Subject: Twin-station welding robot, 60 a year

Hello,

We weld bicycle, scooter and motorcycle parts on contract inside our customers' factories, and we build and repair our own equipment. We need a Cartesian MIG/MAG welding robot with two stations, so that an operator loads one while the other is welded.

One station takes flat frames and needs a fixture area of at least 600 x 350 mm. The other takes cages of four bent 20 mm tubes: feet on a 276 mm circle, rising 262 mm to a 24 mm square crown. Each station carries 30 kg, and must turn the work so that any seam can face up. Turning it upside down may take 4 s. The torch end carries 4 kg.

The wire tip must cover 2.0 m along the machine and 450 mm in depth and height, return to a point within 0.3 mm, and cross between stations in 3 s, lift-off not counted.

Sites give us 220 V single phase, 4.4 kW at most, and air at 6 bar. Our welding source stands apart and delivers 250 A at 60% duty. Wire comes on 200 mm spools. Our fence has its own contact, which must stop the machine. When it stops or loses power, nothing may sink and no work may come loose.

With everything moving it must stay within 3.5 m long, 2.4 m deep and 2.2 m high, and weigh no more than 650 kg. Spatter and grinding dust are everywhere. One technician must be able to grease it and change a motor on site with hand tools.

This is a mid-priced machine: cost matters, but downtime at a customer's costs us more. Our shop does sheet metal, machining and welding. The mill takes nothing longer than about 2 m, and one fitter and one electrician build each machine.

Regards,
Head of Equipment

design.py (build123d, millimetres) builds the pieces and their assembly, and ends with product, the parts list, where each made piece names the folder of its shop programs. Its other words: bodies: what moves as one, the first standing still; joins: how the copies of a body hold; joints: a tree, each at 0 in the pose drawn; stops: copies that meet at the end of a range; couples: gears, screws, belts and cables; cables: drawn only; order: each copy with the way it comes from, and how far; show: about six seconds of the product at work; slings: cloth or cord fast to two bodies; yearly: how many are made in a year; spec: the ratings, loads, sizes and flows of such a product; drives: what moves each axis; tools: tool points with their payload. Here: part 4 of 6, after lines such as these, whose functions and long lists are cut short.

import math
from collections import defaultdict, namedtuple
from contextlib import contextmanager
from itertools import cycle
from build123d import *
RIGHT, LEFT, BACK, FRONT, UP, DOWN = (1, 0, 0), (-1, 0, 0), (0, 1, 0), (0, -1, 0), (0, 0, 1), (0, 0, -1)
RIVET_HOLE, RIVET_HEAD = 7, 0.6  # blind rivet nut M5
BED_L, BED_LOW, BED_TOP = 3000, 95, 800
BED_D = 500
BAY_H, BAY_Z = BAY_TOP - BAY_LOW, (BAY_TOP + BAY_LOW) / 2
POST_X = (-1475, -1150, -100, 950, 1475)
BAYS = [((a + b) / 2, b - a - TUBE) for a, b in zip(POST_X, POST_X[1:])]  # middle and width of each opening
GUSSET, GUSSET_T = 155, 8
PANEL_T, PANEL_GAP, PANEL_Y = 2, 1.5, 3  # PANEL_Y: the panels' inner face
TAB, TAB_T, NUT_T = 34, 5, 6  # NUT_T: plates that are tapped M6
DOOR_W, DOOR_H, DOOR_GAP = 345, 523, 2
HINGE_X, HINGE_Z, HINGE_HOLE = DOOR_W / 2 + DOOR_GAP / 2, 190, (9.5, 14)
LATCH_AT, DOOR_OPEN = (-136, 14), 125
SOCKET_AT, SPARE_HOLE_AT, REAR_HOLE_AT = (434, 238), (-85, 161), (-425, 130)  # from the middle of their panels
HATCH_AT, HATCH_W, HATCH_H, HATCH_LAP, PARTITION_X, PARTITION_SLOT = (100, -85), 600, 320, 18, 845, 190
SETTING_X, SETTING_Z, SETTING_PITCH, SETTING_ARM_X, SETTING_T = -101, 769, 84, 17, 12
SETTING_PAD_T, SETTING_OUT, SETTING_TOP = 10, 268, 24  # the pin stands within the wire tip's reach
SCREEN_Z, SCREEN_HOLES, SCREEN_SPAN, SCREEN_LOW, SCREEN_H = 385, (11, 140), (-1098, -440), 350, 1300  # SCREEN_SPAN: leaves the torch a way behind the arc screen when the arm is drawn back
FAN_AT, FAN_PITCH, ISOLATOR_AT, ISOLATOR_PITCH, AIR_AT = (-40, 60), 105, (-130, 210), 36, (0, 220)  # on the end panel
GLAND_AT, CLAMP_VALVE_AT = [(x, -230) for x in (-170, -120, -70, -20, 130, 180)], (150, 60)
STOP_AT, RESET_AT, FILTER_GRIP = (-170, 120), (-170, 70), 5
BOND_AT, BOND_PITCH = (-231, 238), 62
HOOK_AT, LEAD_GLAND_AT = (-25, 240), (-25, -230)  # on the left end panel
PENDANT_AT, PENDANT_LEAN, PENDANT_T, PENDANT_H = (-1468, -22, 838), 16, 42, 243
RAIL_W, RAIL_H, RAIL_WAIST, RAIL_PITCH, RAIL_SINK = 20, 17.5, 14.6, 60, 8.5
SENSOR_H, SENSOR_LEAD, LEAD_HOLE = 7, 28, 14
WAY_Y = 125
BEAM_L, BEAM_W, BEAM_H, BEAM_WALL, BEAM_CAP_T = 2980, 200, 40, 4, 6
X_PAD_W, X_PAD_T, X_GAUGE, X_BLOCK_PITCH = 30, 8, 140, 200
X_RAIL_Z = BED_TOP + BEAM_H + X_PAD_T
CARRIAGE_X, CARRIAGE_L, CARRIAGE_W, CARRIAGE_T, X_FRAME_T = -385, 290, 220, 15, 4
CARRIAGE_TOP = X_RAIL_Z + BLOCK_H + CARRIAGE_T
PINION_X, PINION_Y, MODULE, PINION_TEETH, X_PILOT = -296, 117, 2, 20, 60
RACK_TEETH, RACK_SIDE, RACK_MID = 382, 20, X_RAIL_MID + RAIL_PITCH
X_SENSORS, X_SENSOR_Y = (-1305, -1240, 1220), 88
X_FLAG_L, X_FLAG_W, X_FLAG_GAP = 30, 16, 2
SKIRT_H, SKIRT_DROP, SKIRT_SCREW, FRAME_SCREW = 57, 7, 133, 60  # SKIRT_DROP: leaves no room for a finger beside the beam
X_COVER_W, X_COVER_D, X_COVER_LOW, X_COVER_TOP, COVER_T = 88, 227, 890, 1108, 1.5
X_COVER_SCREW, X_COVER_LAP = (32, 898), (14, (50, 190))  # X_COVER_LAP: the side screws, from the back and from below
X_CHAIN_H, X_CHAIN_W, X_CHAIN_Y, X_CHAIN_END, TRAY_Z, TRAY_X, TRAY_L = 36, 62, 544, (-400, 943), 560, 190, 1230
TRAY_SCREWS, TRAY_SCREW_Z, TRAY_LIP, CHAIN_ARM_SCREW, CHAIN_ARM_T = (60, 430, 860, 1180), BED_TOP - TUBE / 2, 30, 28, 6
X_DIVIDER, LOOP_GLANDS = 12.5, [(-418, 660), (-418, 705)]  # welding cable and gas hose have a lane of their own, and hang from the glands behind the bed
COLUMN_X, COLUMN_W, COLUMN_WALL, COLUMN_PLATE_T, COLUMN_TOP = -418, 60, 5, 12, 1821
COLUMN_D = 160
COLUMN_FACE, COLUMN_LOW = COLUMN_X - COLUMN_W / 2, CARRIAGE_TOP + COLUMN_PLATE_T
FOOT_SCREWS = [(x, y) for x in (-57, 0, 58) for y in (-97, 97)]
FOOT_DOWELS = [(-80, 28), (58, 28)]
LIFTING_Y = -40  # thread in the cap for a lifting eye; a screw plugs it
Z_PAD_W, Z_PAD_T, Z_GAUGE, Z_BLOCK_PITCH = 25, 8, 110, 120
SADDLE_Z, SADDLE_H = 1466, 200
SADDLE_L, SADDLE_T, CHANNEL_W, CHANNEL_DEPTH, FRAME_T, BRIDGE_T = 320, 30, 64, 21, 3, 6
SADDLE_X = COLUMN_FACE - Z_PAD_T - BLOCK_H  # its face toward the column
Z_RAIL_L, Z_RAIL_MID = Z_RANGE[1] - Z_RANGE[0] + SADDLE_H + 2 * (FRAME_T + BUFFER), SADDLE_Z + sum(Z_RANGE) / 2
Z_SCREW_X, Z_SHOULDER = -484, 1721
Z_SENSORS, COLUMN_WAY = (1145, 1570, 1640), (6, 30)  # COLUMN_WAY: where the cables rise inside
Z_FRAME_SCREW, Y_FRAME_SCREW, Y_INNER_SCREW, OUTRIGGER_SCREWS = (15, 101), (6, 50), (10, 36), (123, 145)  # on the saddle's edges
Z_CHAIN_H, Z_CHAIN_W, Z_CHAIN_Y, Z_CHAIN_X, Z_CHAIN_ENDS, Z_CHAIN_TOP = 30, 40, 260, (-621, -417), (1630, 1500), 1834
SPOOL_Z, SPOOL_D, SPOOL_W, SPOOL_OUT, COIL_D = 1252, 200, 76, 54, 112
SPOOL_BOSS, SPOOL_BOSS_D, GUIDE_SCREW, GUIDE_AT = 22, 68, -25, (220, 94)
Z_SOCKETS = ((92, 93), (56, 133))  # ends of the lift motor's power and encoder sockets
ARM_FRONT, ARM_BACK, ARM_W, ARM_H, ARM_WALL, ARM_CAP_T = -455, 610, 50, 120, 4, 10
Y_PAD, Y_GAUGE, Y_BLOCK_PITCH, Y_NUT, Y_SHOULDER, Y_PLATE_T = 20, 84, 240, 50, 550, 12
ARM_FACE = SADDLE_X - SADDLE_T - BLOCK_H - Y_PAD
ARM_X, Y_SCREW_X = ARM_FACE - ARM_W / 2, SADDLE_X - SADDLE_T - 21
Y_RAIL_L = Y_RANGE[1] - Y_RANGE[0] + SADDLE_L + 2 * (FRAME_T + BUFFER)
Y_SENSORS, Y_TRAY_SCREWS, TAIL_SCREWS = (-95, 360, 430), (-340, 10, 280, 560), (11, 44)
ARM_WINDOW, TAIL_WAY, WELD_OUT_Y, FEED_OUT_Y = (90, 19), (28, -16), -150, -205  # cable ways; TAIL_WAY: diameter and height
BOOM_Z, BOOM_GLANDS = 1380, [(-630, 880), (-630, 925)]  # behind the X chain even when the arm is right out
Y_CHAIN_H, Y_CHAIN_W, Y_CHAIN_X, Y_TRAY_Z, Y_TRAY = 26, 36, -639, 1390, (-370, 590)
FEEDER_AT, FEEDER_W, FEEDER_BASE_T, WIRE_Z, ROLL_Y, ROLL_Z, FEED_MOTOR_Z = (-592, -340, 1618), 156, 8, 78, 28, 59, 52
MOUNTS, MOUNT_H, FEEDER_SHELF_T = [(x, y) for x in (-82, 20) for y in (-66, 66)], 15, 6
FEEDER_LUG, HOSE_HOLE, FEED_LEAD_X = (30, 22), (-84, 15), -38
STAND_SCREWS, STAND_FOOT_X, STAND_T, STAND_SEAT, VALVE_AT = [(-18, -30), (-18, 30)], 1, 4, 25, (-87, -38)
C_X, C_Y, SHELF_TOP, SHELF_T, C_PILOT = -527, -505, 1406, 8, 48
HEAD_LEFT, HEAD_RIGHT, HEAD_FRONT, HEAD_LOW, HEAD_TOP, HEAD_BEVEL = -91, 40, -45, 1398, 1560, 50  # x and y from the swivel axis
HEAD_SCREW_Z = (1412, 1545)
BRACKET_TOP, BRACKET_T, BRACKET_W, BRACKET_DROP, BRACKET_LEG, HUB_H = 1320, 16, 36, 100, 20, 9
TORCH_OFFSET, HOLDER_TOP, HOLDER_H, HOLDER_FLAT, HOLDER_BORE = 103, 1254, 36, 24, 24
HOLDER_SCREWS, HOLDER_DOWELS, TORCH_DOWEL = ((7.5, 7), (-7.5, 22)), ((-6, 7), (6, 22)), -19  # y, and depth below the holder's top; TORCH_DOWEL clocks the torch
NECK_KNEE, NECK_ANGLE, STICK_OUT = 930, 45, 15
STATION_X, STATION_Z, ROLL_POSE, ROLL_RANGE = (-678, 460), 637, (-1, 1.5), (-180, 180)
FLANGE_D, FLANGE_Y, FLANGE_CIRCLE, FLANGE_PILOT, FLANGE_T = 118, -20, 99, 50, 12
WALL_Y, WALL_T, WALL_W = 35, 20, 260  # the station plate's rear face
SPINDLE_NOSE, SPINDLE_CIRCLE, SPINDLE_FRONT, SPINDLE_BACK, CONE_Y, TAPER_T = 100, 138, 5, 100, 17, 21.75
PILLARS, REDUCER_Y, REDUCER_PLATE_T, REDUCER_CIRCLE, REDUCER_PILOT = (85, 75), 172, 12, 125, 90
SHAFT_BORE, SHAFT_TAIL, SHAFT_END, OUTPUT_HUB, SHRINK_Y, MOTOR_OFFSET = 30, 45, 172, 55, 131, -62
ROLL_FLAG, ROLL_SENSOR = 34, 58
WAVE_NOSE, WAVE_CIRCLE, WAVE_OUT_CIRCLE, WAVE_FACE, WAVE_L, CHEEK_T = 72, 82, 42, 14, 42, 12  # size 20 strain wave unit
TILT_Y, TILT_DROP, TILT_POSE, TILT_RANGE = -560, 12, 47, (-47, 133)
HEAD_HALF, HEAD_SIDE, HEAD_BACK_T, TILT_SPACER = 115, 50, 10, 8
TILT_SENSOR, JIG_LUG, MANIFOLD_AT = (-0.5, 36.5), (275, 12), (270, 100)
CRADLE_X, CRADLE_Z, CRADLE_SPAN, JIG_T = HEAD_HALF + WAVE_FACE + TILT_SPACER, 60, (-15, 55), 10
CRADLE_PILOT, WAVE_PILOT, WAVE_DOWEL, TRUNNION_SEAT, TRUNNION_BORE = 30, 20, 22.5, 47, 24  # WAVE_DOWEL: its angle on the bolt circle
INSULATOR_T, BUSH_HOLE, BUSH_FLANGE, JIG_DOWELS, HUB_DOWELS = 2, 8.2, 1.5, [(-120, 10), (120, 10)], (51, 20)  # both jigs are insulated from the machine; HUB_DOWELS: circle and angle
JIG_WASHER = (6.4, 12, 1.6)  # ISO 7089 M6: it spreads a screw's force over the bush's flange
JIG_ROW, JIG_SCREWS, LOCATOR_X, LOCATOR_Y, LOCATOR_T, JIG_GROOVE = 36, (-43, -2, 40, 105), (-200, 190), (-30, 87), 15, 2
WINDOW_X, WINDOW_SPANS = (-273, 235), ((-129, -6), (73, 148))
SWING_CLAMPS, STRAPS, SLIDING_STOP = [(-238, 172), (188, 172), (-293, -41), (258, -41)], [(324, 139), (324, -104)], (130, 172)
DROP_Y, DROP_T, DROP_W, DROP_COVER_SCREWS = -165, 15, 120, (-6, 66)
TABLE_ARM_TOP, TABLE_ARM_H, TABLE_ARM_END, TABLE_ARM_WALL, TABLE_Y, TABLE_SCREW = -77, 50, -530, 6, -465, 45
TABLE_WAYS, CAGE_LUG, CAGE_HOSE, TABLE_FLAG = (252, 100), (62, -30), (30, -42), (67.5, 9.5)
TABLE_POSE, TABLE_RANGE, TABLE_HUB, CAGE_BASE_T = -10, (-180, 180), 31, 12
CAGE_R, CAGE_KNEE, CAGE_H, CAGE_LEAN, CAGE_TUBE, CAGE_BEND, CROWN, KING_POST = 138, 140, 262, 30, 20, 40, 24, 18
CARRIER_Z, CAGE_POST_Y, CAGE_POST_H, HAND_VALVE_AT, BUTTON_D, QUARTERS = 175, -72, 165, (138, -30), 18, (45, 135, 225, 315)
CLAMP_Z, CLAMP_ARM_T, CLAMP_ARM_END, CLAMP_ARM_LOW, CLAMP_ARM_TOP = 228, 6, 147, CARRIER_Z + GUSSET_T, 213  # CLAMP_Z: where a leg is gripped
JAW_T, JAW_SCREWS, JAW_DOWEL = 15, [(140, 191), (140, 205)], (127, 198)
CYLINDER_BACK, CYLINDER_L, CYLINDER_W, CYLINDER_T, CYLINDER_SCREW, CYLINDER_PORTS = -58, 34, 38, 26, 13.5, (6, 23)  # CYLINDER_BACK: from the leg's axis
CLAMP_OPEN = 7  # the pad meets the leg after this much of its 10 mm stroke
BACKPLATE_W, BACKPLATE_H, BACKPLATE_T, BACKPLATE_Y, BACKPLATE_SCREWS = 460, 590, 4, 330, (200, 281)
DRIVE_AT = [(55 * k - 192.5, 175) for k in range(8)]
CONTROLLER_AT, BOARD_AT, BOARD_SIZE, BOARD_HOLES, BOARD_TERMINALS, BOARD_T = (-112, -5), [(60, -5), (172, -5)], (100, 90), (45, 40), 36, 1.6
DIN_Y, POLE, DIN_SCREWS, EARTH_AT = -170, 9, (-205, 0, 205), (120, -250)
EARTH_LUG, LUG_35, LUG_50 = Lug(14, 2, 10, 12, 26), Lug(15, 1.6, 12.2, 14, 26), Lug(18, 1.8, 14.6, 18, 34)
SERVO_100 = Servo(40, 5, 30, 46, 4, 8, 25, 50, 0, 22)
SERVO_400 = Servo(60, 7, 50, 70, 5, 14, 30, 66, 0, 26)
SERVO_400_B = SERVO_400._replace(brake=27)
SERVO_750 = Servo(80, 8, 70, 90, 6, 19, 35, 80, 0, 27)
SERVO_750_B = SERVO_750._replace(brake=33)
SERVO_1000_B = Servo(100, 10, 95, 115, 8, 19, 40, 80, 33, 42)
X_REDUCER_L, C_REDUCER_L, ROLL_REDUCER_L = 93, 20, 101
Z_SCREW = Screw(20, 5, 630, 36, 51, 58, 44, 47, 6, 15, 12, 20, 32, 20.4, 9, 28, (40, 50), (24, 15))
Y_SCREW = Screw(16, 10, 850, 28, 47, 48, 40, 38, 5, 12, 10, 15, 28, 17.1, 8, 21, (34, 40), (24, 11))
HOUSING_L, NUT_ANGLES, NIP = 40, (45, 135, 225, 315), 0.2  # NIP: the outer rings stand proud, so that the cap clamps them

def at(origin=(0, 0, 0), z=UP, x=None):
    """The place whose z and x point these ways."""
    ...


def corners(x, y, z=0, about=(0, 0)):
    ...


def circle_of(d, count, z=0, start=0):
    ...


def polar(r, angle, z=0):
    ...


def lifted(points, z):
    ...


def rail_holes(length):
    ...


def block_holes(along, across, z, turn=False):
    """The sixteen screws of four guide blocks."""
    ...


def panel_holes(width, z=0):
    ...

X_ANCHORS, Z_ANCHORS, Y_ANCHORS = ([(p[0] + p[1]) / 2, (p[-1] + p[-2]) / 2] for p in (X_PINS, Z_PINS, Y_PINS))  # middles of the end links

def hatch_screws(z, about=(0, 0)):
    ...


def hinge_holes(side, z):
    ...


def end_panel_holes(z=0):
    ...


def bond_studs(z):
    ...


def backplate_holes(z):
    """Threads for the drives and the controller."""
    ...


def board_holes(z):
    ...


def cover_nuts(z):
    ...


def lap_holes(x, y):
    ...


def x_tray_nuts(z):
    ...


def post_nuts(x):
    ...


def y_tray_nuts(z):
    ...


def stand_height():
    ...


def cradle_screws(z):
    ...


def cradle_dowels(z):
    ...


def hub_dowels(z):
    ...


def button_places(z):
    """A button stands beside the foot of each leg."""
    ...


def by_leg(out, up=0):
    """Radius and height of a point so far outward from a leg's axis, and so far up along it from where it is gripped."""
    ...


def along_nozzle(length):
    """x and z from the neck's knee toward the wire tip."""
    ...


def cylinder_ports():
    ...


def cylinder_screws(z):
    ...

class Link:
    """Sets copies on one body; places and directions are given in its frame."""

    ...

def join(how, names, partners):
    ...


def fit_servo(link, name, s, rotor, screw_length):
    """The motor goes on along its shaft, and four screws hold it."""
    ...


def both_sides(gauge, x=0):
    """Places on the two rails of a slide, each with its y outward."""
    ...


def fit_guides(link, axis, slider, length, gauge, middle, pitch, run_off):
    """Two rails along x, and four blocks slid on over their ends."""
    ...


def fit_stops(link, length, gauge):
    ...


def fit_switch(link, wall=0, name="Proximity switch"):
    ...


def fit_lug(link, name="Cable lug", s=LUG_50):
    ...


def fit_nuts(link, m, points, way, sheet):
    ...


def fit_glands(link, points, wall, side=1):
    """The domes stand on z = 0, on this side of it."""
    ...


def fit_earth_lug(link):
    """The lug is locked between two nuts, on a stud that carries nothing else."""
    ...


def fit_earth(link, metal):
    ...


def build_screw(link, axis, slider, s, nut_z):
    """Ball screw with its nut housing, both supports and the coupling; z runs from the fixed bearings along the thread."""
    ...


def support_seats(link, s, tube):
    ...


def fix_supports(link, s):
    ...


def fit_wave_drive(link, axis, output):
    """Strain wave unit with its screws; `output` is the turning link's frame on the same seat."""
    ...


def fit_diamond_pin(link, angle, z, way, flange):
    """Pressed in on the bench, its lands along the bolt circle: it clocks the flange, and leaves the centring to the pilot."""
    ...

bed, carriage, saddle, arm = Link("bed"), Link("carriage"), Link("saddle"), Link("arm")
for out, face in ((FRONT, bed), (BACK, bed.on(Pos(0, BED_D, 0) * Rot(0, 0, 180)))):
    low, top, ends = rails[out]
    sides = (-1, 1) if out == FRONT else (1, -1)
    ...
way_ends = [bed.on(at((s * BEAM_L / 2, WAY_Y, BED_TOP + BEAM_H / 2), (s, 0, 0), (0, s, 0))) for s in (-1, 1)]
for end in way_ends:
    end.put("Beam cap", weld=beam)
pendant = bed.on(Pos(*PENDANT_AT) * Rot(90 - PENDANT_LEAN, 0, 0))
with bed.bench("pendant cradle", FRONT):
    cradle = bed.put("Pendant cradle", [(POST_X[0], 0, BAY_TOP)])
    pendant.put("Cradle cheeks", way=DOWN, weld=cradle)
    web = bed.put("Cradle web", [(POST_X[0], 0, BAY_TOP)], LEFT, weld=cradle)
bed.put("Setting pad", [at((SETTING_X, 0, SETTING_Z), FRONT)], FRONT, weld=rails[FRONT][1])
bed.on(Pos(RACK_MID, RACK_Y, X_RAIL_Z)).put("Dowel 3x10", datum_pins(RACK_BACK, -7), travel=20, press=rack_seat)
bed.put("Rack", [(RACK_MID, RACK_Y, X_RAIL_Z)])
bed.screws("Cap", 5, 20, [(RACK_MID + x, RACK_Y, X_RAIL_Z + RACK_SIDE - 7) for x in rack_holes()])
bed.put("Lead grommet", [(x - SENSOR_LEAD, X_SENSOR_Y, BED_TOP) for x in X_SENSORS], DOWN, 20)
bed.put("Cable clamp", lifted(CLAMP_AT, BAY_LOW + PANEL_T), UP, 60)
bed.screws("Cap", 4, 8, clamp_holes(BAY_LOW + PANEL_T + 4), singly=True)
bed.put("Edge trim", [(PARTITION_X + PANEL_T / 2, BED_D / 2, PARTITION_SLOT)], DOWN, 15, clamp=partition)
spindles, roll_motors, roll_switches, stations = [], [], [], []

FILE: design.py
for axis, body, x, pose in zip(("B1", "B2"), ("tilt head", "drop arm"), STATION_X, ROLL_POSE):
    fixed = bed.on(at((x, 0, STATION_Z), BACK))
    rolling = fixed.on(Rot(0, 0, pose), body)
    with fixed.bench(f"{axis} housing", UP, 560):
        housing = fixed.put("Spindle housing")
        cups = [at((0, 0, CONE_Y + TAPER_T), DOWN), Pos(0, 0, SPINDLE_BACK - TAPER_T)]
        fixed.put("Taper cup", cups[:1], DOWN, press=housing)
        fixed.put("Taper cup", cups[1:], UP, press=housing)
        cone = rolling.put("Taper cone", cups[:1], DOWN)
        fixed.put("Shaft seal", [(0, 0, SPINDLE_FRONT)], DOWN, press=housing)
    fixed.screws("Cap", 10, 30, circle_of(SPINDLE_CIRCLE, 6, WALL_Y + 15))
    shaft = rolling.put("Roll shaft", way=DOWN, travel=240, press=cone)
    rolling.put("Taper cone", cups[1:], UP, 450, press=shaft)
    rolling.put("Grease ring", [(0, 0, SPINDLE_BACK)], UP, 450)
    rolling.put("Spindle lock nut", [(0, 0, SPINDLE_BACK + 0.3)], UP, 450)
    fixed.put("Reducer pillar", corners(*PILLARS, WALL_Y), UP, 500)
    fixed.screws("Cap", 10, 35, corners(*PILLARS, WALL_Y - WALL_T), DOWN)
    with fixed.bench(f"{axis} drive", path=[[0, 115, 0], [0, 0, -40], [0, 400, 0]]):
        fixed.put("Reducer plate", [(0, 0, REDUCER_Y)])
        seat = Pos(0, 0, REDUCER_Y + REDUCER_PLATE_T)
        sleeve, output = fixed.on(seat, f"{axis} rotor").add("Roll reducer input", (MOTOR_OFFSET, 0, 0)), rolling.add("Roll reducer output", seat)
        fixed.step(fixed.add("Roll reducer case", seat) + output + sleeve)
        fixed.screws("Cap", 8, 25, circle_of(REDUCER_CIRCLE, 6, REDUCER_Y), DOWN)
        motor = fixed.on(seat * at((MOTOR_OFFSET, 0, ROLL_REDUCER_L), UP, BACK))
        join("clamp", sleeve, fit_servo(motor, "Roll motor", SERVO_750_B, f"{axis} rotor", 16))
        roll_switches.append(fit_switch(fixed.on(at(polar(ROLL_SENSOR, -30, REDUCER_Y), DOWN, polar(1, 150))), name="Roll home switch"))
        rolling.on(seat).put("Dowel 6x16", [(ROLL_FLAG, 0, -18)], DOWN, press=output)  # home flag
        rolling.put("Shrink disc", [(0, 0, SHRINK_Y)], DOWN, clamp=output)
    join("clamp", output, shaft)
    fixed.screws("Cap", 10, 30, corners(*PILLARS, REDUCER_Y + REDUCER_PLATE_T), singly=True)
    spindles.append(rolling)
    roll_motors.append(motor)
    stations.append(Link(body, Pos(x, 0, STATION_Z) * Rot(0, pose, 0)))

# Carriage with the X drive
plate_top = carriage.on(Pos(CARRIAGE_X, WAY_Y, CARRIAGE_TOP))
x_drive = carriage.on(Pos(PINION_X, PINION_Y, CARRIAGE_TOP))
x_motor = x_drive.on(at((0, 0, X_REDUCER_L), UP, BACK))
PINION_TURN = 360 / (math.pi * MODULE * PINION_TEETH)  # degrees a millimetre
with carriage.bench("carriage"):
    plate_top.put("Carriage plate")
    pinion = x_drive.on(Rot(0, 0, 90 + (PINION_X - RACK_MID) * PINION_TURN % (360 / PINION_TEETH)), "X pinion")
    sleeve = x_drive.on(body="X rotor").add("X reducer input")
    x_drive.step(x_drive.add("X reducer case") + pinion.add("X reducer output") + sleeve)
    x_drive.screws("Cap", 6, 25, circle_of(70, 4, -CARRIAGE_T, 45), DOWN)
    with pinion.bench("pinion", DOWN, 50):
        pinion.put("Pinion", [(0, 0, -44)])
        pinion.put("Set screw M5x6", [at((-16, 0, -18), LEFT)], LEFT, 10)
    join("clamp", sleeve, fit_servo(x_motor, "X motor", SERVO_750, "X rotor", 16))
plate_top.screws("Cap", 5, 12, block_holes(X_BLOCK_PITCH, X_GAUGE, -8))
x_frames = []
for s in (-1, 1):
    with carriage.bench(f"carriage end {len(x_frames) + 1}", path=[[s * (X_FLAG_L + 5), 0, 0], [0, 0, 100]]):
        x_frames += carriage.put("Carriage end plate", [at((CARRIAGE_X + s * (CARRIAGE_L + X_FRAME_T) / 2 - X_FRAME_T / 2, WAY_Y, X_RAIL_Z), RIGHT)])
        carriage.put("Limit flag", [at((CARRIAGE_X + s * CARRIAGE_L / 2, X_SENSOR_Y, BED_TOP + BEAM_H + SENSOR_H + X_FLAG_GAP), UP, (-s, 0, 0))], (-s, 0, 0), weld=x_frames[-1:])
    plate_top.screws("Button", 5, 12, [(s * (CARRIAGE_L / 2 + X_FRAME_T), k * FRAME_SCREW / 2, -CARRIAGE_T / 2) for k in (-1, 1)], (s, 0, 0))
plate_top.put("Dowel 6x24", [(COLUMN_X - CARRIAGE_X + x, y, -14) for x, y in FOOT_DOWELS], press=["Carriage plate-1"])

# Column with the Z drive
foot = carriage.on(Pos(COLUMN_X, WAY_Y, CARRIAGE_TOP))
z_way = carriage.on(at((COLUMN_FACE - Z_PAD_T, WAY_Y, Z_RAIL_MID), LEFT, UP))
z_screw = carriage.on(at((Z_SCREW_X, WAY_Y, Z_SHOULDER), DOWN, FRONT))
z_motor = carriage.on(Pos(Z_SCREW_X, WAY_Y, COLUMN_TOP))
spool = carriage.on(at((COLUMN_X + COLUMN_W / 2, WAY_Y, SPOOL_Z), RIGHT))
with carriage.bench("column"):
    base = foot.put("Column foot")
    column = foot.put("Column tube", [at((0, 0, COLUMN_PLATE_T), LEFT, UP)], weld=base)
    join("weld", foot.put("Column gusset", [at((COLUMN_W / 2, s * 62 + GUSSET_T / 2, COLUMN_PLATE_T), FRONT) for s in (-1, 1)], RIGHT, weld=column), base)
    support_seats(z_screw, Z_SCREW, column)
    z_way.put("Z rail pad", both_sides(Z_GAUGE), weld=column)
    spool.put("Spool boss", weld=column)
    carriage.put("Chain lug", [at((Z_CHAIN_X[1] + Z_CHAIN_H / 2, Z_CHAIN_Y, Z_ANCHORS[1].Y), RIGHT)], BACK, weld=column)
    carriage.put("Column cap", [(COLUMN_X, WAY_Y, COLUMN_TOP)], weld=column)
    column_earth = fit_earth(carriage.on(at((COLUMN_X - 16, WAY_Y + COLUMN_D / 2, 1030), BACK, DOWN)), column)
    fit_guides(z_way, "Z", "saddle", Z_RAIL_L, Z_GAUGE, SADDLE_Z - Z_RAIL_MID, Z_BLOCK_PITCH, -1)
    fit_stops(z_way, Z_RAIL_L, Z_GAUGE)
    carriage.put("Column grommet", [at((COLUMN_X + COLUMN_WAY[0], WAY_Y + COLUMN_D / 2, X_CHAIN_END[1]), FRONT)], BACK)
    carriage.put("Cap grommet", [(COLUMN_X + COLUMN_WAY[0], WAY_Y + COLUMN_WAY[1], COLUMN_TOP - COLUMN_PLATE_T)])
    z_switches = [fit_switch(carriage.on(at((COLUMN_FACE, WAY_Y, z), LEFT, way)), COLUMN_WALL) for z, way in zip(Z_SENSORS, (DOWN, UP, UP))]
    with z_screw.bench("Z screw", BACK):
        coupling = build_screw(z_screw, "Z", "saddle", Z_SCREW, Z_SHOULDER - SADDLE_Z - HOUSING_L / 2)
    fix_supports(z_screw, Z_SCREW)
    join("clamp", coupling, fit_servo(z_motor, "Z motor", SERVO_1000_B, "Z screw", 20))
    carriage.screws("Cap", 8, 20, [(COLUMN_X, WAY_Y + LIFTING_Y, COLUMN_TOP)])
    z_plugs = [z_motor.on(at((x - 8, 0, z), RIGHT, way)) for (x, z), way in zip(Z_SOCKETS, (DOWN, (0, 0.8, -0.6)))]
    for plug in z_plugs:
        plug.put("Elbow plug")
foot.screws("Cap", 8, 25, lifted(FOOT_SCREWS, COLUMN_PLATE_T), singly=True)

# Saddle with the Y screw, then the arm
slide = saddle.on(at((SADDLE_X, WAY_Y, SADDLE_Z), RIGHT))
y_way = arm.on(at((ARM_FACE + Y_PAD, WAY_Y, SADDLE_Z), RIGHT))
y_screw = arm.on(at((Y_SCREW_X, Y_SHOULDER, SADDLE_Z), FRONT, DOWN))
y_motor = arm.on(at((Y_SCREW_X, ARM_BACK + ARM_CAP_T + Y_PLATE_T, SADDLE_Z), BACK, LEFT))
tail = arm.on(at((ARM_X, ARM_BACK, SADDLE_Z), BACK))
head = arm.on(Pos(C_X, C_Y, 0))
with slide.bench("saddle", DOWN):
    slide.put("Saddle")
    y_way.on(body="saddle").put("Y guide block", [p for s in (-1, 1) for p in both_sides(Y_GAUGE, s * Y_BLOCK_PITCH / 2)], DOWN)
    slide.screws("Cap", 5, 25, block_holes(Y_BLOCK_PITCH, Y_GAUGE, -10))
    with slide.bench("Y screw", DOWN):
        coupling = build_screw(y_screw, "Y", "saddle", Y_SCREW, Y_SHOULDER - WAY_Y - Y_NUT - HOUSING_L / 2)
    slide.screws("Cap", 5, 30, corners(*Y_SCREW.feet[::-1], -10, (Y_NUT, 0)))
slide.screws("Cap", 5, 25, block_holes(Z_BLOCK_PITCH, Z_GAUGE, 10 - SADDLE_T, turn=True), DOWN)
slide.screws("Cap", 5, 20, corners(*Z_SCREW.feet, -SADDLE_T), DOWN)
with arm.bench("arm", FRONT, 1000):
    tube = arm.put("Arm tube", [at((ARM_X, 0, SADDLE_Z), RIGHT)])
    support_seats(y_screw, Y_SCREW, tube)
    y_way.put("Y rail pad", both_sides(Y_GAUGE), weld=tube)
    tail.put("Tail cap", weld=tube)
    arm.put("Stand seat", [at((ARM_X, FEEDER_AT[1], SADDLE_Z + ARM_H / 2), UP, BACK)], weld=tube)
    front = arm.put("Head plate", [at((C_X, ARM_FRONT, SADDLE_Z), FRONT)], FRONT, weld=tube)
    head.put("Head shelf", [(0, 0, SHELF_TOP)], FRONT, weld=front)
    arm_earth = fit_earth(arm.on(at((ARM_X, ARM_FRONT - ARM_CAP_T, SADDLE_Z + 70), FRONT, DOWN)), front)
    y_way.put("Y rail", [(0, s * Y_GAUGE / 2, 0) for s in (-1, 1)])
    y_way.screws("Cap", 5, 16, [(x, s * Y_GAUGE / 2, RAIL_H - RAIL_SINK) for s in (-1, 1) for x in rail_holes(Y_RAIL_L)])
    y_switches = [fit_switch(arm.on(at((ARM_FACE, y, SADDLE_Z), RIGHT)), ARM_WALL) for y in Y_SENSORS]
    arm.put("Arm grommet", [at((ARM_X - ARM_W / 2, ARM_WINDOW[0], SADDLE_Z + ARM_WINDOW[1]), RIGHT)], LEFT)
    arm.put("Arm grommet", [at((ARM_X, y, SADDLE_Z + ARM_H / 2), DOWN) for y in (WELD_OUT_Y, FEED_OUT_Y)])
    arm.put("Head grommet", [at((ARM_X, ARM_FRONT, SADDLE_Z + 10), FRONT)], FRONT)
fix_supports(y_screw, Y_SCREW)
fit_stops(y_way, Y_RAIL_L, Y_GAUGE)
tail.put("Y motor plate", [(0, 0, ARM_CAP_T)])
tail.put("Tail grommet", [(0, -TAIL_WAY[1], ARM_CAP_T)])
arm.put("Cable boom", [(ARM_X, ARM_BACK + ARM_CAP_T + Y_PLATE_T, SADDLE_Z)], BACK)
for s, length, boom in ((-1, 20, 0), (1, 25, TAB_T)):
    tail.screws("Cap", 6, length, [(k * TAIL_SCREWS[0], s * TAIL_SCREWS[1], ARM_CAP_T + Y_PLATE_T + boom) for k in (-1, 1)])
fit_glands(arm.on(Pos(0, 0, BOOM_Z)), BOOM_GLANDS, TAB_T, -1)
join("clamp", coupling, fit_servo(y_motor, "Y motor", SERVO_400, "Y screw", 16))

# Swivel drive
c_drive = head.on(Pos(0, 0, SHELF_TOP))
c_motor = c_drive.on(at((0, 0, C_REDUCER_L), UP, LEFT))
swivel = head.on(body="torch")
torch = swivel.on(Pos(-TORCH_OFFSET, 0, 0))
sleeve = c_drive.on(body="C rotor").add("C reducer input")
c_drive.step(c_drive.add("C reducer case") + c_drive.on(body="torch").add("C reducer output") + sleeve, UP, 260)
c_drive.screws("Cap", 4, 12, circle_of(60, 4, 5))
c_drive.put("Port cover", [at((-23, 0, -45), LEFT)], LEFT, 20)
c_drive.screws("Cap", 3, 8, [(-27, 0, -45)], LEFT)
join("clamp", sleeve, fit_servo(c_motor, "C motor", SERVO_100, "C rotor", 12))

# Wire feeder and spool
feeder = arm.on(Pos(*FEEDER_AT))
shelf_z = -FEEDER_BASE_T - MOUNT_H
with feeder.bench("feeder stand"):
    fit_nuts(feeder, 6, lifted(STAND_SCREWS, shelf_z - FEEDER_SHELF_T - STAND_T), DOWN, feeder.put("Feeder stand", [(0, 0, shelf_z - FEEDER_SHELF_T - stand_height())]))
feeder.screws("Cap", 6, 12, [(STAND_FOOT_X, y, shelf_z - FEEDER_SHELF_T - stand_height() + STAND_T) for _, y in STAND_SCREWS])
feeder.put("Feeder shelf", [(0, 0, shelf_z - FEEDER_SHELF_T)])
feeder.screws("Cap", 6, 16, lifted(STAND_SCREWS, shelf_z))
feeder.put("Stand-off insulator", lifted(MOUNTS, shelf_z))
feed_motor = feeder.on(at((-22, 0, FEED_MOTOR_Z), LEFT))
feed_rolls = [feeder.on(at((0, s * ROLL_Y, ROLL_Z), RIGHT), body) for s, body in ((-1, "front feed roll"), (1, "rear feed roll"))]
with feeder.bench("feeder"):
    feeder.put("Feeder base")
    feeder.step(feeder.add("Feeder housing") + feed_motor.add("Feed motor") + feed_motor.on(body="feed armature").add("Feed armature") + [n for roll in feed_rolls for n in roll.add("Feed roll")]
                + feeder.add("Tension knob", *[(0, s * 42, 112) for s in (-1, 1)]) + feeder.add("Torch socket", at((0, -62, WIRE_Z), FRONT)))
    feeder.put("Gas valve", [(*VALVE_AT, 0)], LEFT)
    feeder_lug = fit_lug(feeder.on(at((26, *FEEDER_LUG), RIGHT)), "Feeder lug", LUG_35)
    feeder.screws("Button", 6, 16, [(0, -40, -FEEDER_BASE_T), (0, 40, -FEEDER_BASE_T), (*VALVE_AT, -FEEDER_BASE_T)], DOWN)
feeder.screws("Button", 6, 16, lifted(MOUNTS, 0), singly=True)
with feeder.bench("feeder cover", LEFT):
    feeder.put("Feeder cover side", [at((-100.5 - COVER_T, 0, 0), RIGHT)], LEFT, weld=feeder.put("Feeder cover"))
for s in (-1, 1):
    feeder.screws("Button", 4, 8, [(x, s * (FEEDER_W / 2 + COVER_T), -FEEDER_BASE_T / 2) for x in (-93, -33)], (0, s, 0))
    feeder.put("Feeder grommet", [at((x, s * FEEDER_W / 2, z), (0, s, 0)) for x, z in (HOSE_HOLE, (FEED_LEAD_X, FEED_MOTOR_Z))], (0, s, 0), 20)
with head.bench("head cover", path=[[0, 0, 170]]):
    head.put("Head lid", [(0, 0, HEAD_TOP)], weld=head.put("Head cover", [(0, 0, HEAD_LOW)]))
for x, way in ((HEAD_LEFT - COVER_T, LEFT), (HEAD_RIGHT + COVER_T, RIGHT)):
    head.screws("Button", 4, 8, [(x, ARM_FRONT - ARM_CAP_T / 2 - C_Y, z) for z in HEAD_SCREW_Z], way)
skirt_y = WAY_Y - CARRIAGE_W / 2
for name, y, inner, out, inward in (("Carriage skirt", skirt_y, 0, UP, DOWN), ("Rear skirt", skirt_y + CARRIAGE_W + PANEL_T, PANEL_T, DOWN, UP)):
    side = carriage.on(at((CARRIAGE_X, y, X_RAIL_Z), FRONT))
    with side.bench(name.lower(), out):
        fit_nuts(side, 4, cover_nuts(inner), inward, side.put(name))
for s in (-1, 1):
    plate_top.screws("Button", 5, 10, [(k * SKIRT_SCREW, s * (CARRIAGE_W / 2 + PANEL_T), -CARRIAGE_T / 2) for k in (-1, 1)], (0, s, 0))
x_cover = carriage.on(Pos(PINION_X, skirt_y - PANEL_T - COVER_T, X_COVER_LOW))
x_cover_back = x_cover.on(at((0, X_COVER_D, 0), UP, LEFT))
cover_screws = [(s * X_COVER_SCREW[0], 0, X_COVER_SCREW[1] - X_COVER_LOW) for s in (-1, 1)]
with x_cover.bench("motor cover back", BACK):
    fit_nuts(x_cover_back, 4, lap_holes(2 * COVER_T - X_COVER_W / 2, X_COVER_LAP[0]), RIGHT, x_cover_back.put("Motor cover back"))
    x_cover.put("Cover grommet", [at((0, X_COVER_D, X_CHAIN_END[1] - X_COVER_LOW), FRONT)], BACK, 20)
x_cover_back.screws("Button", 4, 6, cover_screws, FRONT)
with x_cover.bench("motor cover", FRONT):
    shell = x_cover.put("Motor cover front")
    flank = x_cover.put("Motor cover side", [at((-X_COVER_W / 2, 0, 0), RIGHT)], LEFT, weld=shell)
    join("weld", shell + flank, x_cover.put("Motor cover lid", [(0, 0, X_COVER_TOP - X_COVER_LOW)]))
x_cover.screws("Button", 4, 6, cover_screws, FRONT)
x_cover.screws("Button", 4, 6, lap_holes(X_COVER_W / 2, X_COVER_D - X_COVER_LAP[0]), RIGHT)
spool.put("Wire guide arm")
spool.screws("Button", 5, 12, [(0, GUIDE_SCREW, SPOOL_BOSS + 5)])
reel = spool.on(body="spool")
spool.step(spool.add("Spool axle") + reel.add("Spool hub"))
reel.step(reel.add("Reel", (0, 0, SPOOL_OUT)) + reel.add("Wire coil", (0, 0, SPOOL_OUT)))
reel.put("Spool nut", [(0, 0, SPOOL_OUT + SPOOL_W)])
spool.put("Conduit inlet", [at((0, *GUIDE_AT), BACK)], BACK)
spool.put("Inlet nut", [at((0, GUIDE_AT[0] - TAB_T, GUIDE_AT[1]), FRONT)], FRONT, 20)

# Bellows with their end frames, and the saddle's covers
for end in way_ends:
    end.put("Way end plate", [(0, 0, BEAM_CAP_T)])
    end.screws("Button", 6, 10, [(s * FRAME_SCREW, 0, BEAM_CAP_T + FRAME_T) for s in (-1, 1)])
WAY_END, X_FRAME_OUT, Z_FRAME_OUT, Y_FRAME_OUT = BEAM_L / 2 + BEAM_CAP_T, CARRIAGE_L / 2 + X_FRAME_T, SADDLE_H / 2 + FRAME_T, SADDLE_L / 2 + FRAME_T
Z_BELLOWS_LOW = COLUMN_LOW + 10 + FRAME_T
BELLOWS = {  # from, to, folds, half width, height, depth of a fold; a fold is solid at 2 mm, and is worked from 2.5 mm to 1.85 times its depth
    "Left X bellows": (-WAY_END, CARRIAGE_X - X_FRAME_OUT, 66, 108, 57, 20),
    "Right X bellows": (CARRIAGE_X + X_FRAME_OUT, WAY_END, 70, 108, 57, 20),
    "Lower Z bellows": (Z_BELLOWS_LOW, SADDLE_Z - Z_FRAME_OUT, 17, 94, 81, 22),
    "Upper Z bellows": (SADDLE_Z + Z_FRAME_OUT, COLUMN_TOP - COLUMN_PLATE_T, 16, 94, 81, 22),
    "Front Y bellows": (ARM_FRONT, WAY_Y - Y_FRAME_OUT, 36, 72, 62, 11),
    "Rear Y bellows": (WAY_Y + Y_FRAME_OUT, ARM_BACK + ARM_CAP_T, 32, 72, 62, 11),
}
middle = saddle.on(Pos(SADDLE_X, WAY_Y, SADDLE_Z))
frame_screws = [(-Z_FRAME_SCREW[0], s * Z_FRAME_SCREW[1], FRAME_T) for s in (-1, 1)]
floor = carriage.on(Pos(SADDLE_X, WAY_Y, COLUMN_LOW + 10))
floor.put("Standoff M4x10", lifted(frame_screws, -10), UP, 20)
z_frames, y_frames = [], []
for side in (floor, middle.on(at((0, 0, -SADDLE_H / 2), DOWN)), middle.on(Pos(0, 0, SADDLE_H / 2))):
    z_frames += side.put("Z bellows frame", way=LEFT, travel=200)
    side.screws("Button", 4, 10, frame_screws)
for side in (middle, middle.on(Rot(180, 0, 0))):
    y_frames += side.put("Y bellows frame", [at((0, -SADDLE_L / 2, 0), FRONT)], RIGHT)
    side.screws("Button", 4, 10, [(-Y_INNER_SCREW[0], -Y_FRAME_OUT, s * Y_INNER_SCREW[1]) for s in (-1, 1)], FRONT)
    side.put("Saddle cover", [(0, -Y_FRAME_OUT, 0)], FRONT)
    side.screws("Button", 4, 12, [(-Y_FRAME_SCREW[0], -Y_FRAME_OUT - COVER_T, s * Y_FRAME_SCREW[1]) for s in (-1, 1)], FRONT)
x_line, z_line, y_line = carriage.on(Pos(0, WAY_Y, X_RAIL_Z - 2)), saddle.on(at((COLUMN_FACE - 4, WAY_Y, 0), LEFT, UP)), arm.on(at((ARM_FACE + 4, 0, SADDLE_Z), RIGHT))
for (name, size), line, ends in zip(BELLOWS.items(), (x_line, x_line, z_line.on(body="carriage"), z_line, y_line, y_line),
                                    (("Way end plate-1", x_frames[0]), ("Way end plate-2", x_frames[1]), z_frames[:2], ("Column cap-1", z_frames[2]), (y_frames[0], "Head plate-1"), (y_frames[1], "Y motor plate-1"))):
    join("glue", ends, line.put(name, [(size[0], 0, 0)], UP, size[4] + 2))  # self-adhesive hook-and-loop tape: the ends peel off for greasing

# Rear panels and drag chains
rears = [bed.on(at((mid, BED_D - PANEL_Y + PANEL_T, BAY_Z), FRONT)) for mid, _ in BAYS]
for rear, (_, width), name in zip(rears, BAYS, ("Narrow panel", "Rear panel", "Rear cable panel", "Rear bay panel")):
    if rear is rears[2]:
        with rear.bench("rear cable panel", DOWN, 40):
            fit_nuts(rear, 4, hatch_screws(PANEL_T, HATCH_AT), UP, rear.put(name))
    else:
        rear.put(name, way=DOWN, travel=40)
    rear.screws("Button", 6, 8, panel_holes(width), DOWN)
rears[2].put("Rear grommet", [(*REAR_HOLE_AT, 0)], DOWN, 20)
rears[2].put("Service hatch", [(*HATCH_AT, -PANEL_T)], DOWN, 40)
rears[2].screws("Button", 4, 8, hatch_screws(-PANEL_T, HATCH_AT), DOWN)
tray = bed.on(Pos(TRAY_X, BED_D + RIVET_HEAD, TRAY_Z))
with tray.bench("X tray", BACK):
    fit_nuts(tray, 4, x_tray_nuts(-PANEL_T), DOWN, tray.put("X chain tray"))
tray.screws("Button", 5, 12, [(x, PANEL_T, TRAY_SCREW_Z - TRAY_Z) for x in TRAY_SCREWS], BACK)
carriage.put("X chain arm", [(X_CHAIN_END[0], WAY_Y + CARRIAGE_W / 2, CARRIAGE_TOP)], BACK)
plate_top.screws("Cap", 6, 16, [(X_CHAIN_END[0] - CARRIAGE_X + s * CHAIN_ARM_SCREW, CARRIAGE_W / 2 + CHAIN_ARM_T, -CARRIAGE_T / 2) for s in (-1, 1)], BACK)
fit_glands(carriage.on(Pos(0, 0, X_CHAIN_END[1] - X_CHAIN_H / 2 - CHAIN_ARM_T)), LOOP_GLANDS, CHAIN_ARM_T, -1)
carriage.put("X drag chain", [at((0, X_CHAIN_Y, 0), FRONT)], UP, 300)
for link, anchor in zip((carriage, bed), X_ANCHORS):
    link.screws("Button", 4, 6, [(anchor.X, X_CHAIN_Y + s * (X_CHAIN_W / 2 - 7), anchor.Y - X_CHAIN_H / 2 + 1.5) for s in (-1, 1)])
with middle.bench("chain bridge"):
    upright = saddle.on(Pos(Z_CHAIN_X[0] + Z_CHAIN_H / 2, Z_CHAIN_Y, SADDLE_Z + SADDLE_H / 2 + BRIDGE_T))
    fit_nuts(upright, 4, post_nuts(PANEL_T), RIGHT, upright.put("Chain post", weld=middle.put("Chain bridge", [(0, 0, SADDLE_H / 2)])))
middle.screws("Cap", 6, 16, [(-SADDLE_T / 2, y, SADDLE_H / 2 + BRIDGE_T) for y in OUTRIGGER_SCREWS])
saddle.put("Z drag chain", [at((0, Z_CHAIN_Y, 0), FRONT)], BACK, 20)
for link, anchor in zip((saddle, carriage), Z_ANCHORS):
    link.screws("Button", 4, 6, [(anchor.X + Z_CHAIN_H / 2 - 1.5, Z_CHAIN_Y + s * (Z_CHAIN_W / 2 - 9), anchor.Y) for s in (-1, 1)], LEFT)
tray = arm.on(Pos(ARM_X - ARM_W / 2, 0, Y_TRAY_Z))
with tray.bench("Y tray", LEFT):
    fit_nuts(tray, 4, y_tray_nuts(-PANEL_T), DOWN, tray.put("Y chain tray"))
arm.screws("Button", 4, 6, [(ARM_X - ARM_W / 2 - PANEL_T, y, SADDLE_Z - 30) for y in Y_TRAY_SCREWS], LEFT)
arm.step(arm.add("Y drag chain", at((Y_CHAIN_X, 0, 0), RIGHT)), FRONT, 750)
for link, anchor, s in zip((saddle, arm), Y_ANCHORS, (-1, 1)):
    link.screws("Button", 4, 6, [(Y_CHAIN_X + k * (Y_CHAIN_W / 2 - 7), anchor.X, anchor.Y - s * (Y_CHAIN_H / 2 - 1.5)) for k in (-1, 1)], (0, 0, s))

# Control gear
gear = bed.on(at((BAYS[3][0], BACKPLATE_Y, BAY_Z), FRONT))
DEVICES = {  # place on the rail, width, height, depth
    "Terminal row": (-175, 80, 66, 50), "Power supply": (-100, 63, 124, 118), "Safety relay": (-54, 23, 100, 115), "Feed drive": (-28, 23, 100, 100), "Arc relay": (-2, 23, 100, 80), "Contactor": (35, 45, 80, 90),
    "Station breaker": (70, 18, 84, 75), "Gantry breaker": (89, 18, 84, 75), "Control breaker": (108, 18, 84, 75), "Mains filter": (148, 55, 100, 70), "Circuit breaker": (197, 36, 84, 75),
}

with gear.bench("control gear", path=[[0, -20, 0], [0, -40, 0]]):
    gear.put("Main earth stud", [(*EARTH_AT, -BACKPLATE_T)], DOWN, press=gear.put("Backplate"))
    earth_lug = fit_earth_lug(gear.on(Pos(*EARTH_AT, 0)))
    gear.put("Servo drive", lifted(DRIVE_AT, 0))
    gear.put("Motion controller", [(*CONTROLLER_AT, 0)])
    gear.screws("Cap", 4, 8, backplate_holes(4))
    gear.put("Standoff M3x10", board_holes(0))
    gear.put("Relay board", lifted(BOARD_AT, 10))
    gear.screws("Cap", 3, 6, board_holes(10 + BOARD_T))
    din_rail = gear.put("Mounting rail", [(0, DIN_Y, 0)])
    gear.screws("Button", 4, 6, [(x, DIN_Y, 1) for x in DIN_SCREWS])
    for name, size in DEVICES.items():
        gear.put(name, [(size[0], DIN_Y, 0)], snap=din_rail)
gear.screws("Cap", 6, 10, corners(*BACKPLATE_SCREWS))

# Panels, door and pendant
supply = bed.on(at((BED_L / 2 + RIVET_HEAD, BED_D / 2, BAY_Z), RIGHT))
with supply.bench("supply panel"):
    sheet = supply.put("Supply panel")
    fit_nuts(supply, 4, [(AIR_AT[0], AIR_AT[1] + s * 46, 0) for s in (-1, 1)], DOWN, sheet)
    panel_earth = fit_earth(supply.on(at((20, -90, 0), DOWN, FRONT)), sheet)
    supply.put("Fan", [at((*FAN_AT, 0), DOWN)], DOWN)
    supply.put("Filter guard", [(*FAN_AT, PANEL_T)])
    supply.screws("Button", 4, 40, corners(FAN_PITCH / 2, FAN_PITCH / 2, PANEL_T + FILTER_GRIP, FAN_AT))
    supply.put("Fan nut", [at(p, DOWN) for p in corners(FAN_PITCH / 2, FAN_PITCH / 2, -25, FAN_AT)], DOWN, 12)
    supply.put("Isolator", [(*ISOLATOR_AT, 0)], DOWN)
    supply.put("Isolator handle", [(*ISOLATOR_AT, PANEL_T)])
    supply.screws("Button", 4, 12, corners(ISOLATOR_PITCH / 2, ISOLATOR_PITCH / 2, PANEL_T + 4, ISOLATOR_AT))
    supply.put("Air regulator", [(*AIR_AT, PANEL_T)])
    supply.screws("Button", 4, 8, [(AIR_AT[0], AIR_AT[1] + s * 46, PANEL_T + 3) for s in (-1, 1)])
    supply.put("Clamp valve", [at((*CLAMP_VALVE_AT, 0), DOWN)], DOWN)
    supply.screws("Button", 6, 10, [(*CLAMP_VALVE_AT, PANEL_T)])
    fit_glands(supply.on(Pos(0, 0, PANEL_T)), GLAND_AT, PANEL_T)
    supply.put("Panel stop button", [(*STOP_AT, PANEL_T)])
    supply.put("Reset button", [(*RESET_AT, PANEL_T)])
    supply.put("Panel nut M16", lifted([STOP_AT, RESET_AT], -4), DOWN, 20)
    bond = supply.on(Pos(*BOND_AT, PANEL_T))
    bond.put("Earth stud", bond_studs(0), travel=20, weld=sheet)
    for name, places in (("Earth nut", bond_studs(1)), ("Bonding bar", [(0, 0, 6.2)]), ("Earth nut", bond_studs(6.2 + FRAME_T))):
        bond.put(name, places, travel=20)
left_end = bed.on(at((-BED_L / 2 - RIVET_HEAD, BED_D / 2, BAY_Z), LEFT, FRONT))
with left_end.bench("left end panel"):
    left_end.put("Lead hook", [(*HOOK_AT, PANEL_T)], weld=left_end.put("Left end panel"))
    fit_glands(left_end.on(Pos(0, 0, PANEL_T)), [LEAD_GLAND_AT], PANEL_T)
for end in (supply, left_end):
    end.screws("Button", 5, 12, end_panel_holes(PANEL_T))
fronts = [bed.on(at((mid, PANEL_Y, BAY_Z), FRONT)) for mid, _ in BAYS]
fronts[0].step(fronts[0].add("Narrow panel"), path=[[0, -20, 0], [60, 0, 0], [0, -200, 0]])
with fronts[1].bench("left station panel", UP, 40):
    fit_nuts(fronts[1], 3, corners(9.5, 9.5, 0, SOCKET_AT), DOWN, fronts[1].put("Left station panel"))
fronts[2].put("Right station panel", travel=40)
fronts[2].put("Blind grommet", [(*SPARE_HOLE_AT, 0)], UP, 20)
door = fronts[3].on(body="door")
latch = door.on(Pos(*LATCH_AT, PANEL_T))
with door.bench("door", UP, 200):
    surround = fronts[3].put("Door surround")
    fronts[3].put("Door stop", [(-DOOR_W / 2 - DOOR_GAP, -130, -PANEL_T)], DOWN, weld=surround)  # spot welds
    fit_nuts(fronts[3], 4, hinge_holes(1, 0), DOWN, surround)
    leaf = door.put("Door")
    fit_nuts(door, 4, hinge_holes(-1, 0), DOWN, leaf)
    door_earth = fit_earth(door.on(at((140, 60, 0), DOWN, FRONT)), leaf)
    hinges = [(HINGE_X, s * HINGE_Z, PANEL_T) for s in (-1, 1)]
    door.step(fronts[3].add("Fixed hinge leaf", *hinges) + door.add("Moving hinge leaf", *hinges))
    fronts[3].screws("Button", 4, 6, hinge_holes(1, PANEL_T + 2))
    door.screws("Button", 4, 6, hinge_holes(-1, PANEL_T + 2))
    latch.step(latch.add("Latch case") + latch.on(body="latch").add("Latch spindle"))
    latch.put("Latch nut", [(0, 0, -PANEL_T - 5)], DOWN)
    latch.on(body="latch").put("Latch cam", way=DOWN)
for front, (_, width) in zip(fronts, BAYS):
    front.screws("Button", 6, 8, panel_holes(width, PANEL_T))
fronts[1].put("Start socket", [(*SOCKET_AT, PANEL_T)])
fronts[1].screws("Cap", 3, 6, corners(9.5, 9.5, PANEL_T + 2, SOCKET_AT))
setting = bed.on(Pos(SETTING_X, -SETTING_PAD_T, SETTING_Z))
with setting.bench("setting pin", FRONT):
    post = setting.put("Setting arm", [at((SETTING_ARM_X, -SETTING_T, 0), UP, FRONT)], FRONT, weld=setting.put("Setting bar", [at(z=FRONT)]))
    setting.put("Setting pin", [(SETTING_ARM_X, -SETTING_T - SETTING_OUT, SETTING_TOP)], press=post)
setting.screws("Button", 6, 20, [(s * SETTING_PITCH / 2, -SETTING_T, 0) for s in (-1, 1)], FRONT)
with bed.bench("arc screen", FRONT):
    brace = bed.put("Screen arm", [at((POST_X[2], -NUT_T, SCREEN_Z), UP, FRONT)], FRONT, weld=bed.put("Screen plate", [at((POST_X[2], 0, SCREEN_Z), FRONT)]))
    bed.put("Arc screen", [(POST_X[2], 0, SCREEN_LOW)], RIGHT, weld=brace)
bed.step(bed.add("Button screw M5x12", *[at((x, -NUT_T, z), FRONT) for x, z, _ in corners(*SCREEN_HOLES, about=(POST_X[2], SCREEN_Z))]), path=[[0, -20, 0], [-100, 0, 0], [0, -1200, 0]])  # in beside the screen
case = pendant.add("Pendant case")
pendant.step(case + pendant.add("Pendant display") + pendant.add("Pendant keypad") + pendant.add("Stop button", (-35, -17, PENDANT_T)) + pendant.add("Key switch", (36, -17, PENDANT_T)),
             path=[pendant.way((0, 20, 0)), pendant.way((0, 0, 100))])
join("rests", case, cradle)

# Left station
for spindle, shaft in zip(spindles, ("Roll shaft-1", "Roll shaft-2")):
    spindle.put("Dowel 8x20", [(FLANGE_CIRCLE / 2, 0, FLANGE_Y - 8)], DOWN, press=[shaft])
neck_place = at((0, FLANGE_Y - FLANGE_T, 0), FRONT)
tilt = stations[0].on(Pos(0, TILT_Y, -TILT_DROP))
jig = tilt.on(Rot(TILT_POSE, 0, 0), "window jig")
tilt_seat = at((-HEAD_HALF, 0, 0), RIGHT)
tilt_motor = tilt.on(tilt_seat * at((0, 0, WAVE_L), UP, BACK))
with tilt.bench("tilt head", FRONT):
    tube = stations[0].put("Long neck", [neck_place], FRONT, weld=spindles[0].put("Neck flange", [(0, 0, FLANGE_Y)]))
    back = tilt.put("Tilt back plate", [at((0, HEAD_SIDE + HEAD_BACK_T, 0), FRONT)], FRONT, weld=tube)
    tilt.put("Drive cheek", [tilt_seat], FRONT, weld=back)
    idle = tilt.on(at((HEAD_HALF + CHEEK_T, 0, 0), RIGHT))
    idle.put("Idle cheek", way=LEFT, weld=back)
    join("clamp", fit_wave_drive(tilt.on(tilt_seat), "A1", jig.on(tilt_seat * Rot(0, 0, 180))), fit_servo(tilt_motor, "Jig motor", SERVO_400_B, "A1 rotor", 16))
    tilt_switch = fit_switch(idle.on(at((*TILT_SENSOR, 0), UP, polar(1, 155))))
    tilt.put("Tilt cover", way=FRONT, travel=130)
    for s in (-1, 1):
        tilt.screws("Button", 4, 8, [(k * 90, HEAD_SIDE + HEAD_BACK_T / 2, s * (HEAD_SIDE + PANEL_T)) for k in (-1, 1)], (0, 0, s))
spindles[0].screws("Cap", 10, 25, circle_of(FLANGE_CIRCLE, 6, FLANGE_Y - FLANGE_T, 30), DOWN, singly=True)
spacer = jig.on(at((-HEAD_HALF - WAVE_FACE, 0, 0), LEFT))
with spacer.bench("tilt spacer", UP, 100):
    flange = spacer.put("Tilt spacer")
    fit_diamond_pin(spacer, 180 - WAVE_DOWEL, 0, DOWN, flange)
    fit_diamond_pin(spacer, -WAVE_DOWEL, TILT_SPACER, UP, flange)
trunnion = jig.on(at((HEAD_HALF + WAVE_FACE, 0, 0), RIGHT))
with trunnion.bench("trunnion"):  # the bearing is tight on the trunnion, and floats in its H7 seat
    journal = trunnion.put("Trunnion")
    trunnion.put("Trunnion liner", [(0, 0, -12)], press=journal)
    outer, inner = trunnion.on(body="tilt head").add("Trunnion bearing outer ring", (0, 0, -11.5)), trunnion.add("Trunnion bearing inner ring", (0, 0, -11.5))
    trunnion.step(outer + inner, DOWN)
    join("press", inner, journal)
for s, length in ((-1, 30), (1, 20)):
    side = jig.on(at((s * (CRADLE_X + CHEEK_T / 2), 0, 0), RIGHT))
    side.put("Cradle side", [(0, 0, -CHEEK_T / 2)], (0, 0, s))
    side.screws("Cap", 6, length, circle_of(WAVE_OUT_CIRCLE, 8, s * CHEEK_T / 2), (0, 0, s))
jig.put("Dowel 4x20", cradle_dowels(CRADLE_Z - 11), press=["Cradle side-1", "Cradle side-2"])
bar = jig.put("Cradle bar", [(0, 0, CRADLE_Z)])
jig.screws("Cap", 6, 16, cradle_screws(CRADLE_Z + JIG_T - 6.5))
jig.put("Ceramic dowel", lifted(JIG_DOWELS, CRADLE_Z + JIG_T - 7), glue=bar)
jig.put("Jig insulator", [(0, 0, CRADLE_Z + JIG_T)])
deck = jig.on(Pos(0, 0, CRADLE_Z + 2 * JIG_T + INSULATOR_T))
with deck.bench("window jig", UP, 30):
    window = deck.put("Window jig", [(0, 0, -JIG_T)])
    for x, s in zip(WINDOW_X, (1, -1)):
        edge = deck.on(at((x, sum(WINDOW_SPANS[1]) / 2, -JIG_T), (s, 0, 0), (0, s, 0)))
        edge.put("Edge stop", way=BACK, weld=window)
        edge.screws("Cap", 6, 8, [(k * 14, 24, GUSSET_T) for k in (-1, 1)])  # rest buttons
    deck.put("Locator bar", [(x, 0, -2 * JIG_T) for x in LOCATOR_X], DOWN)
    deck.screws("Button", 6, 20, [(x + s * 11, JIG_ROW, 0) for x in LOCATOR_X for s in (-1, 1)])
    deck.put("Locator", [at((x, y, -JIG_T), FRONT) for x in LOCATOR_X for y in LOCATOR_Y])
    deck.screws("Cap", 6, 16, [(x + s * 13, y, 8 - JIG_T) for x in LOCATOR_X for y in LOCATOR_Y for s in (-1, 1)])
    deck.step(deck.add("Swing clamp", *lifted(SWING_CLAMPS, 0)) + deck.add("Swing clamp arm", *lifted(SWING_CLAMPS, 0)))
    deck.screws("Cap", 5, 30, [(x + s * 12, y + s * 17, 22) for x, y in SWING_CLAMPS for s in (-1, 1)])
    deck.put("Strap", lifted(STRAPS, 0))
    deck.screws("Button", 5, 20, [(x, y + s * 20, JIG_T) for x, y in STRAPS for s in (-1, 1)])
    deck.put("Sliding stop", [(*SLIDING_STOP, 0)])
    deck.screws("Button", 5, 12, [(*SLIDING_STOP, TAB_T)])
    jig_lug = fit_lug(deck.on(at((*JIG_LUG, -JIG_T), DOWN, FRONT)))
    deck.put("Air manifold", [at((*MANIFOLD_AT, -JIG_T), DOWN)], DOWN)
deck.put("Insulating bush", [(x, JIG_ROW, 0) for x in JIG_SCREWS], UP, 20)
deck.put("Jig washer", [(x, JIG_ROW, BUSH_FLANGE) for x in JIG_SCREWS], UP, 20)
deck.screws("Button", 6, 25, [(x, JIG_ROW, BUSH_FLANGE + JIG_WASHER[2]) for x in JIG_SCREWS])

# Right station
drop = stations[1].on(Pos(0, DROP_Y, 0))
table = stations[1].on(Pos(0, TABLE_Y, TABLE_ARM_TOP))
turntable = table.on(Rot(0, 0, TABLE_POSE), "cage jig")
cage = turntable.on(Pos(0, 0, WAVE_FACE + TABLE_HUB + INSULATOR_T + CAGE_BASE_T))
table_seat = at(z=DOWN)
table_motor = table.on(table_seat * at((0, 0, WAVE_L), UP, FRONT))
with drop.bench("drop arm", FRONT):
    tube = stations[1].put("Short neck", [neck_place], FRONT, weld=spindles[1].put("Neck flange", [(0, 0, FLANGE_Y)]))
    table.put("Table arm", [at((0, 0, -TABLE_ARM_H / 2), UP, BACK)], FRONT, weld=drop.put("Drop plate", [at(z=FRONT)], FRONT, weld=tube))
    table.put("Table grommet", [(0, TABLE_WAYS[0], -TABLE_ARM_WALL)], UP, 15)
    table.put("Table grommet", [(0, TABLE_WAYS[1], -TABLE_ARM_H)], DOWN)
spindles[1].screws("Cap", 10, 25, circle_of(FLANGE_CIRCLE, 6, FLANGE_Y - FLANGE_T, 30), DOWN, singly=True)
with table.bench("table drive", UP, 200):
    table.put("Table plate", [table_seat])
    join("clamp", fit_wave_drive(table.on(table_seat), "A2", turntable.on(table_seat)), fit_servo(table_motor, "Jig motor", SERVO_400_B, "A2 rotor", 16))
table.screws("Cap", 6, 20, corners(TABLE_SCREW, TABLE_SCREW, CHEEK_T))
join("tie", table_motor.step(table_motor.add("Cable tie", (0, 0, 41), (0, 0, 84)), in_place="tied"), ["Jig motor stator-2", "Jig motor brake-2"])
table_switch = fit_switch(table.on(Pos(-12, 46, CHEEK_T)))
with drop.bench("drop cover", UP, 120):
    drop.put("Drop cover lid", [(0, 0, 81)], weld=drop.put("Drop cover"))
for s in (-1, 1):
    drop.screws("Button", 4, 8, [(s * (54 + COVER_T), -DROP_T / 2, z) for z in DROP_COVER_SCREWS], (s, 0, 0))
hub, outward = turntable.on(Pos(0, 0, WAVE_FACE)), polar(1, TABLE_FLAG[0])
with hub.bench("table hub"):
    flange = hub.put("Table hub")
    fit_diamond_pin(hub, -WAVE_DOWEL, 0, DOWN, flange)
    hub.put("Dowel 6x24", [at(polar(27, *TABLE_FLAG), outward, UP)], outward, 20, press=flange)
    hub.put("Ceramic dowel", hub_dowels(TABLE_HUB - 7), glue=flange)
turntable.screws("Cap", 6, 35, circle_of(WAVE_OUT_CIRCLE, 4, WAVE_FACE + TABLE_HUB - 7, 45))
hub.put("Hub insulator", [(0, 0, TABLE_HUB)])
quarters = [cage.on(Rot(0, 0, a)) for a in QUARTERS]
flanks = [quarter.on(at((0, -CAGE_TUBE / 2, 0), FRONT)) for quarter in quarters]
cylinders = [flank.on(at((*by_leg(CYLINDER_BACK), -CYLINDER_T / 2), UP, polar(1, CAGE_LEAN))) for flank in flanks]
CLAMPS = [f"clamp {k}" for k in (1, 2, 3, 4)]
with cage.bench("cage jig", UP, 60):
    base = cage.put("Cage base")
    king = cage.put("King post", weld=base)
    carrier = quarters[0].put("Clamp carrier", [(0, 0, CARRIER_Z)], weld=king)
    clamp_arms = [flank.put("Clamp arm", way=BACK, weld=carrier) for flank in flanks]
    cap = cage.put("Jig post cap", [(0, CAGE_POST_Y, CAGE_POST_H)], weld=cage.put("Jig post", [at((0, CAGE_POST_Y, 0), FRONT, UP)], FRONT, weld=base))
    cage.put("Dowel 6x16", [(0, 0, CAGE_H - 22)], press=king)
    for flank, seat, clamp_arm, rod in zip(flanks, cylinders, clamp_arms, CLAMPS):
        flank.put("Dowel 6x16", [(*JAW_DOWEL, CLAMP_ARM_T - 16)], UP, 20, press=clamp_arm)
        flank.put("Cage lug", [(0, 0, -JAW_T)], DOWN, 20)
        flank.screws("Button", 5, 20, lifted(JAW_SCREWS, CLAMP_ARM_T))
        seat.step(seat.add("Clamp cylinder") + seat.on(body=rod).add("Clamp rod", at((3 + CLAMP_OPEN, 0, 0), RIGHT)), path=[seat.way((0, 0, -15)), cage.way((0, 0, 120))])
        seat.screws("Cap", 4, 25, cylinder_screws(6.5 - CYLINDER_T / 2), DOWN, singly=True)
        seat.put("End fitting" if seat is cylinders[-1] else "Forked fitting", [at(p, BACK) for p in cylinder_ports()], FRONT, 30)
    cage.put("Locating spindle", [(0, CAGE_POST_Y, CAGE_POST_H + JIG_T)], press=cap)
    cage.put("Locating button", button_places(0))
    cage.screws("Cap", 6, 16, button_places(6))
    cage.put("Hand valve", [(*HAND_VALVE_AT, 0)])
    cage.screws("Cap", 4, 30, [(HAND_VALVE_AT[0], HAND_VALVE_AT[1] + s * 20, 20) for s in (-1, 1)])
    cage_lug = fit_lug(cage.on(at((*CAGE_LUG, -CAGE_BASE_T), DOWN, BACK)))
for a, (x, y, _) in zip(QUARTERS, circle_of(WAVE_OUT_CIRCLE, 4)):
    for name, z in (("Insulating bush", 0), ("Jig washer", BUSH_FLANGE), ("Cap screw M6x55", BUSH_FLANGE + JIG_WASHER[2])):
        cage.step(cage.add(name, (x, y, z)), path=[cage.way((0, 0, 75)), cage.way(polar(220, a))])

# The work: its legs are laid in from the side, and the welded cage is twisted out from under the lugs and lifted off
crown = quarters[0].put("Crown", [(0, 0, CAGE_H)], rests=king)
for quarter in quarters:
    join("weld", quarter.step(quarter.add("Cage tube"), path=[quarter.way((0, 30, 0)), quarter.way((0, 0, 300))]), crown)

# Torch
swivel.put("Swivel hub", [(0, 0, BRACKET_TOP)], DOWN)
bracket = swivel.put("Torch bracket", [(0, 0, BRACKET_TOP)], DOWN)
torch.put("Dowel 6x16", [at((HOLDER_FLAT - 8, y, HOLDER_TOP - z), RIGHT) for y, z in HOLDER_DOWELS], LEFT, 20, press=bracket)
swivel.put("Washer M5x15", [(0, 0, BRACKET_TOP - BRACKET_T + 4.5)], DOWN)
swivel.screws("Button", 5, 12, [(0, 0, BRACKET_TOP - BRACKET_T + 4.5)], DOWN)
nozzle = at((0, 0, NECK_KNEE), (along_nozzle(1)[0], 0, along_nozzle(1)[1]), BACK)
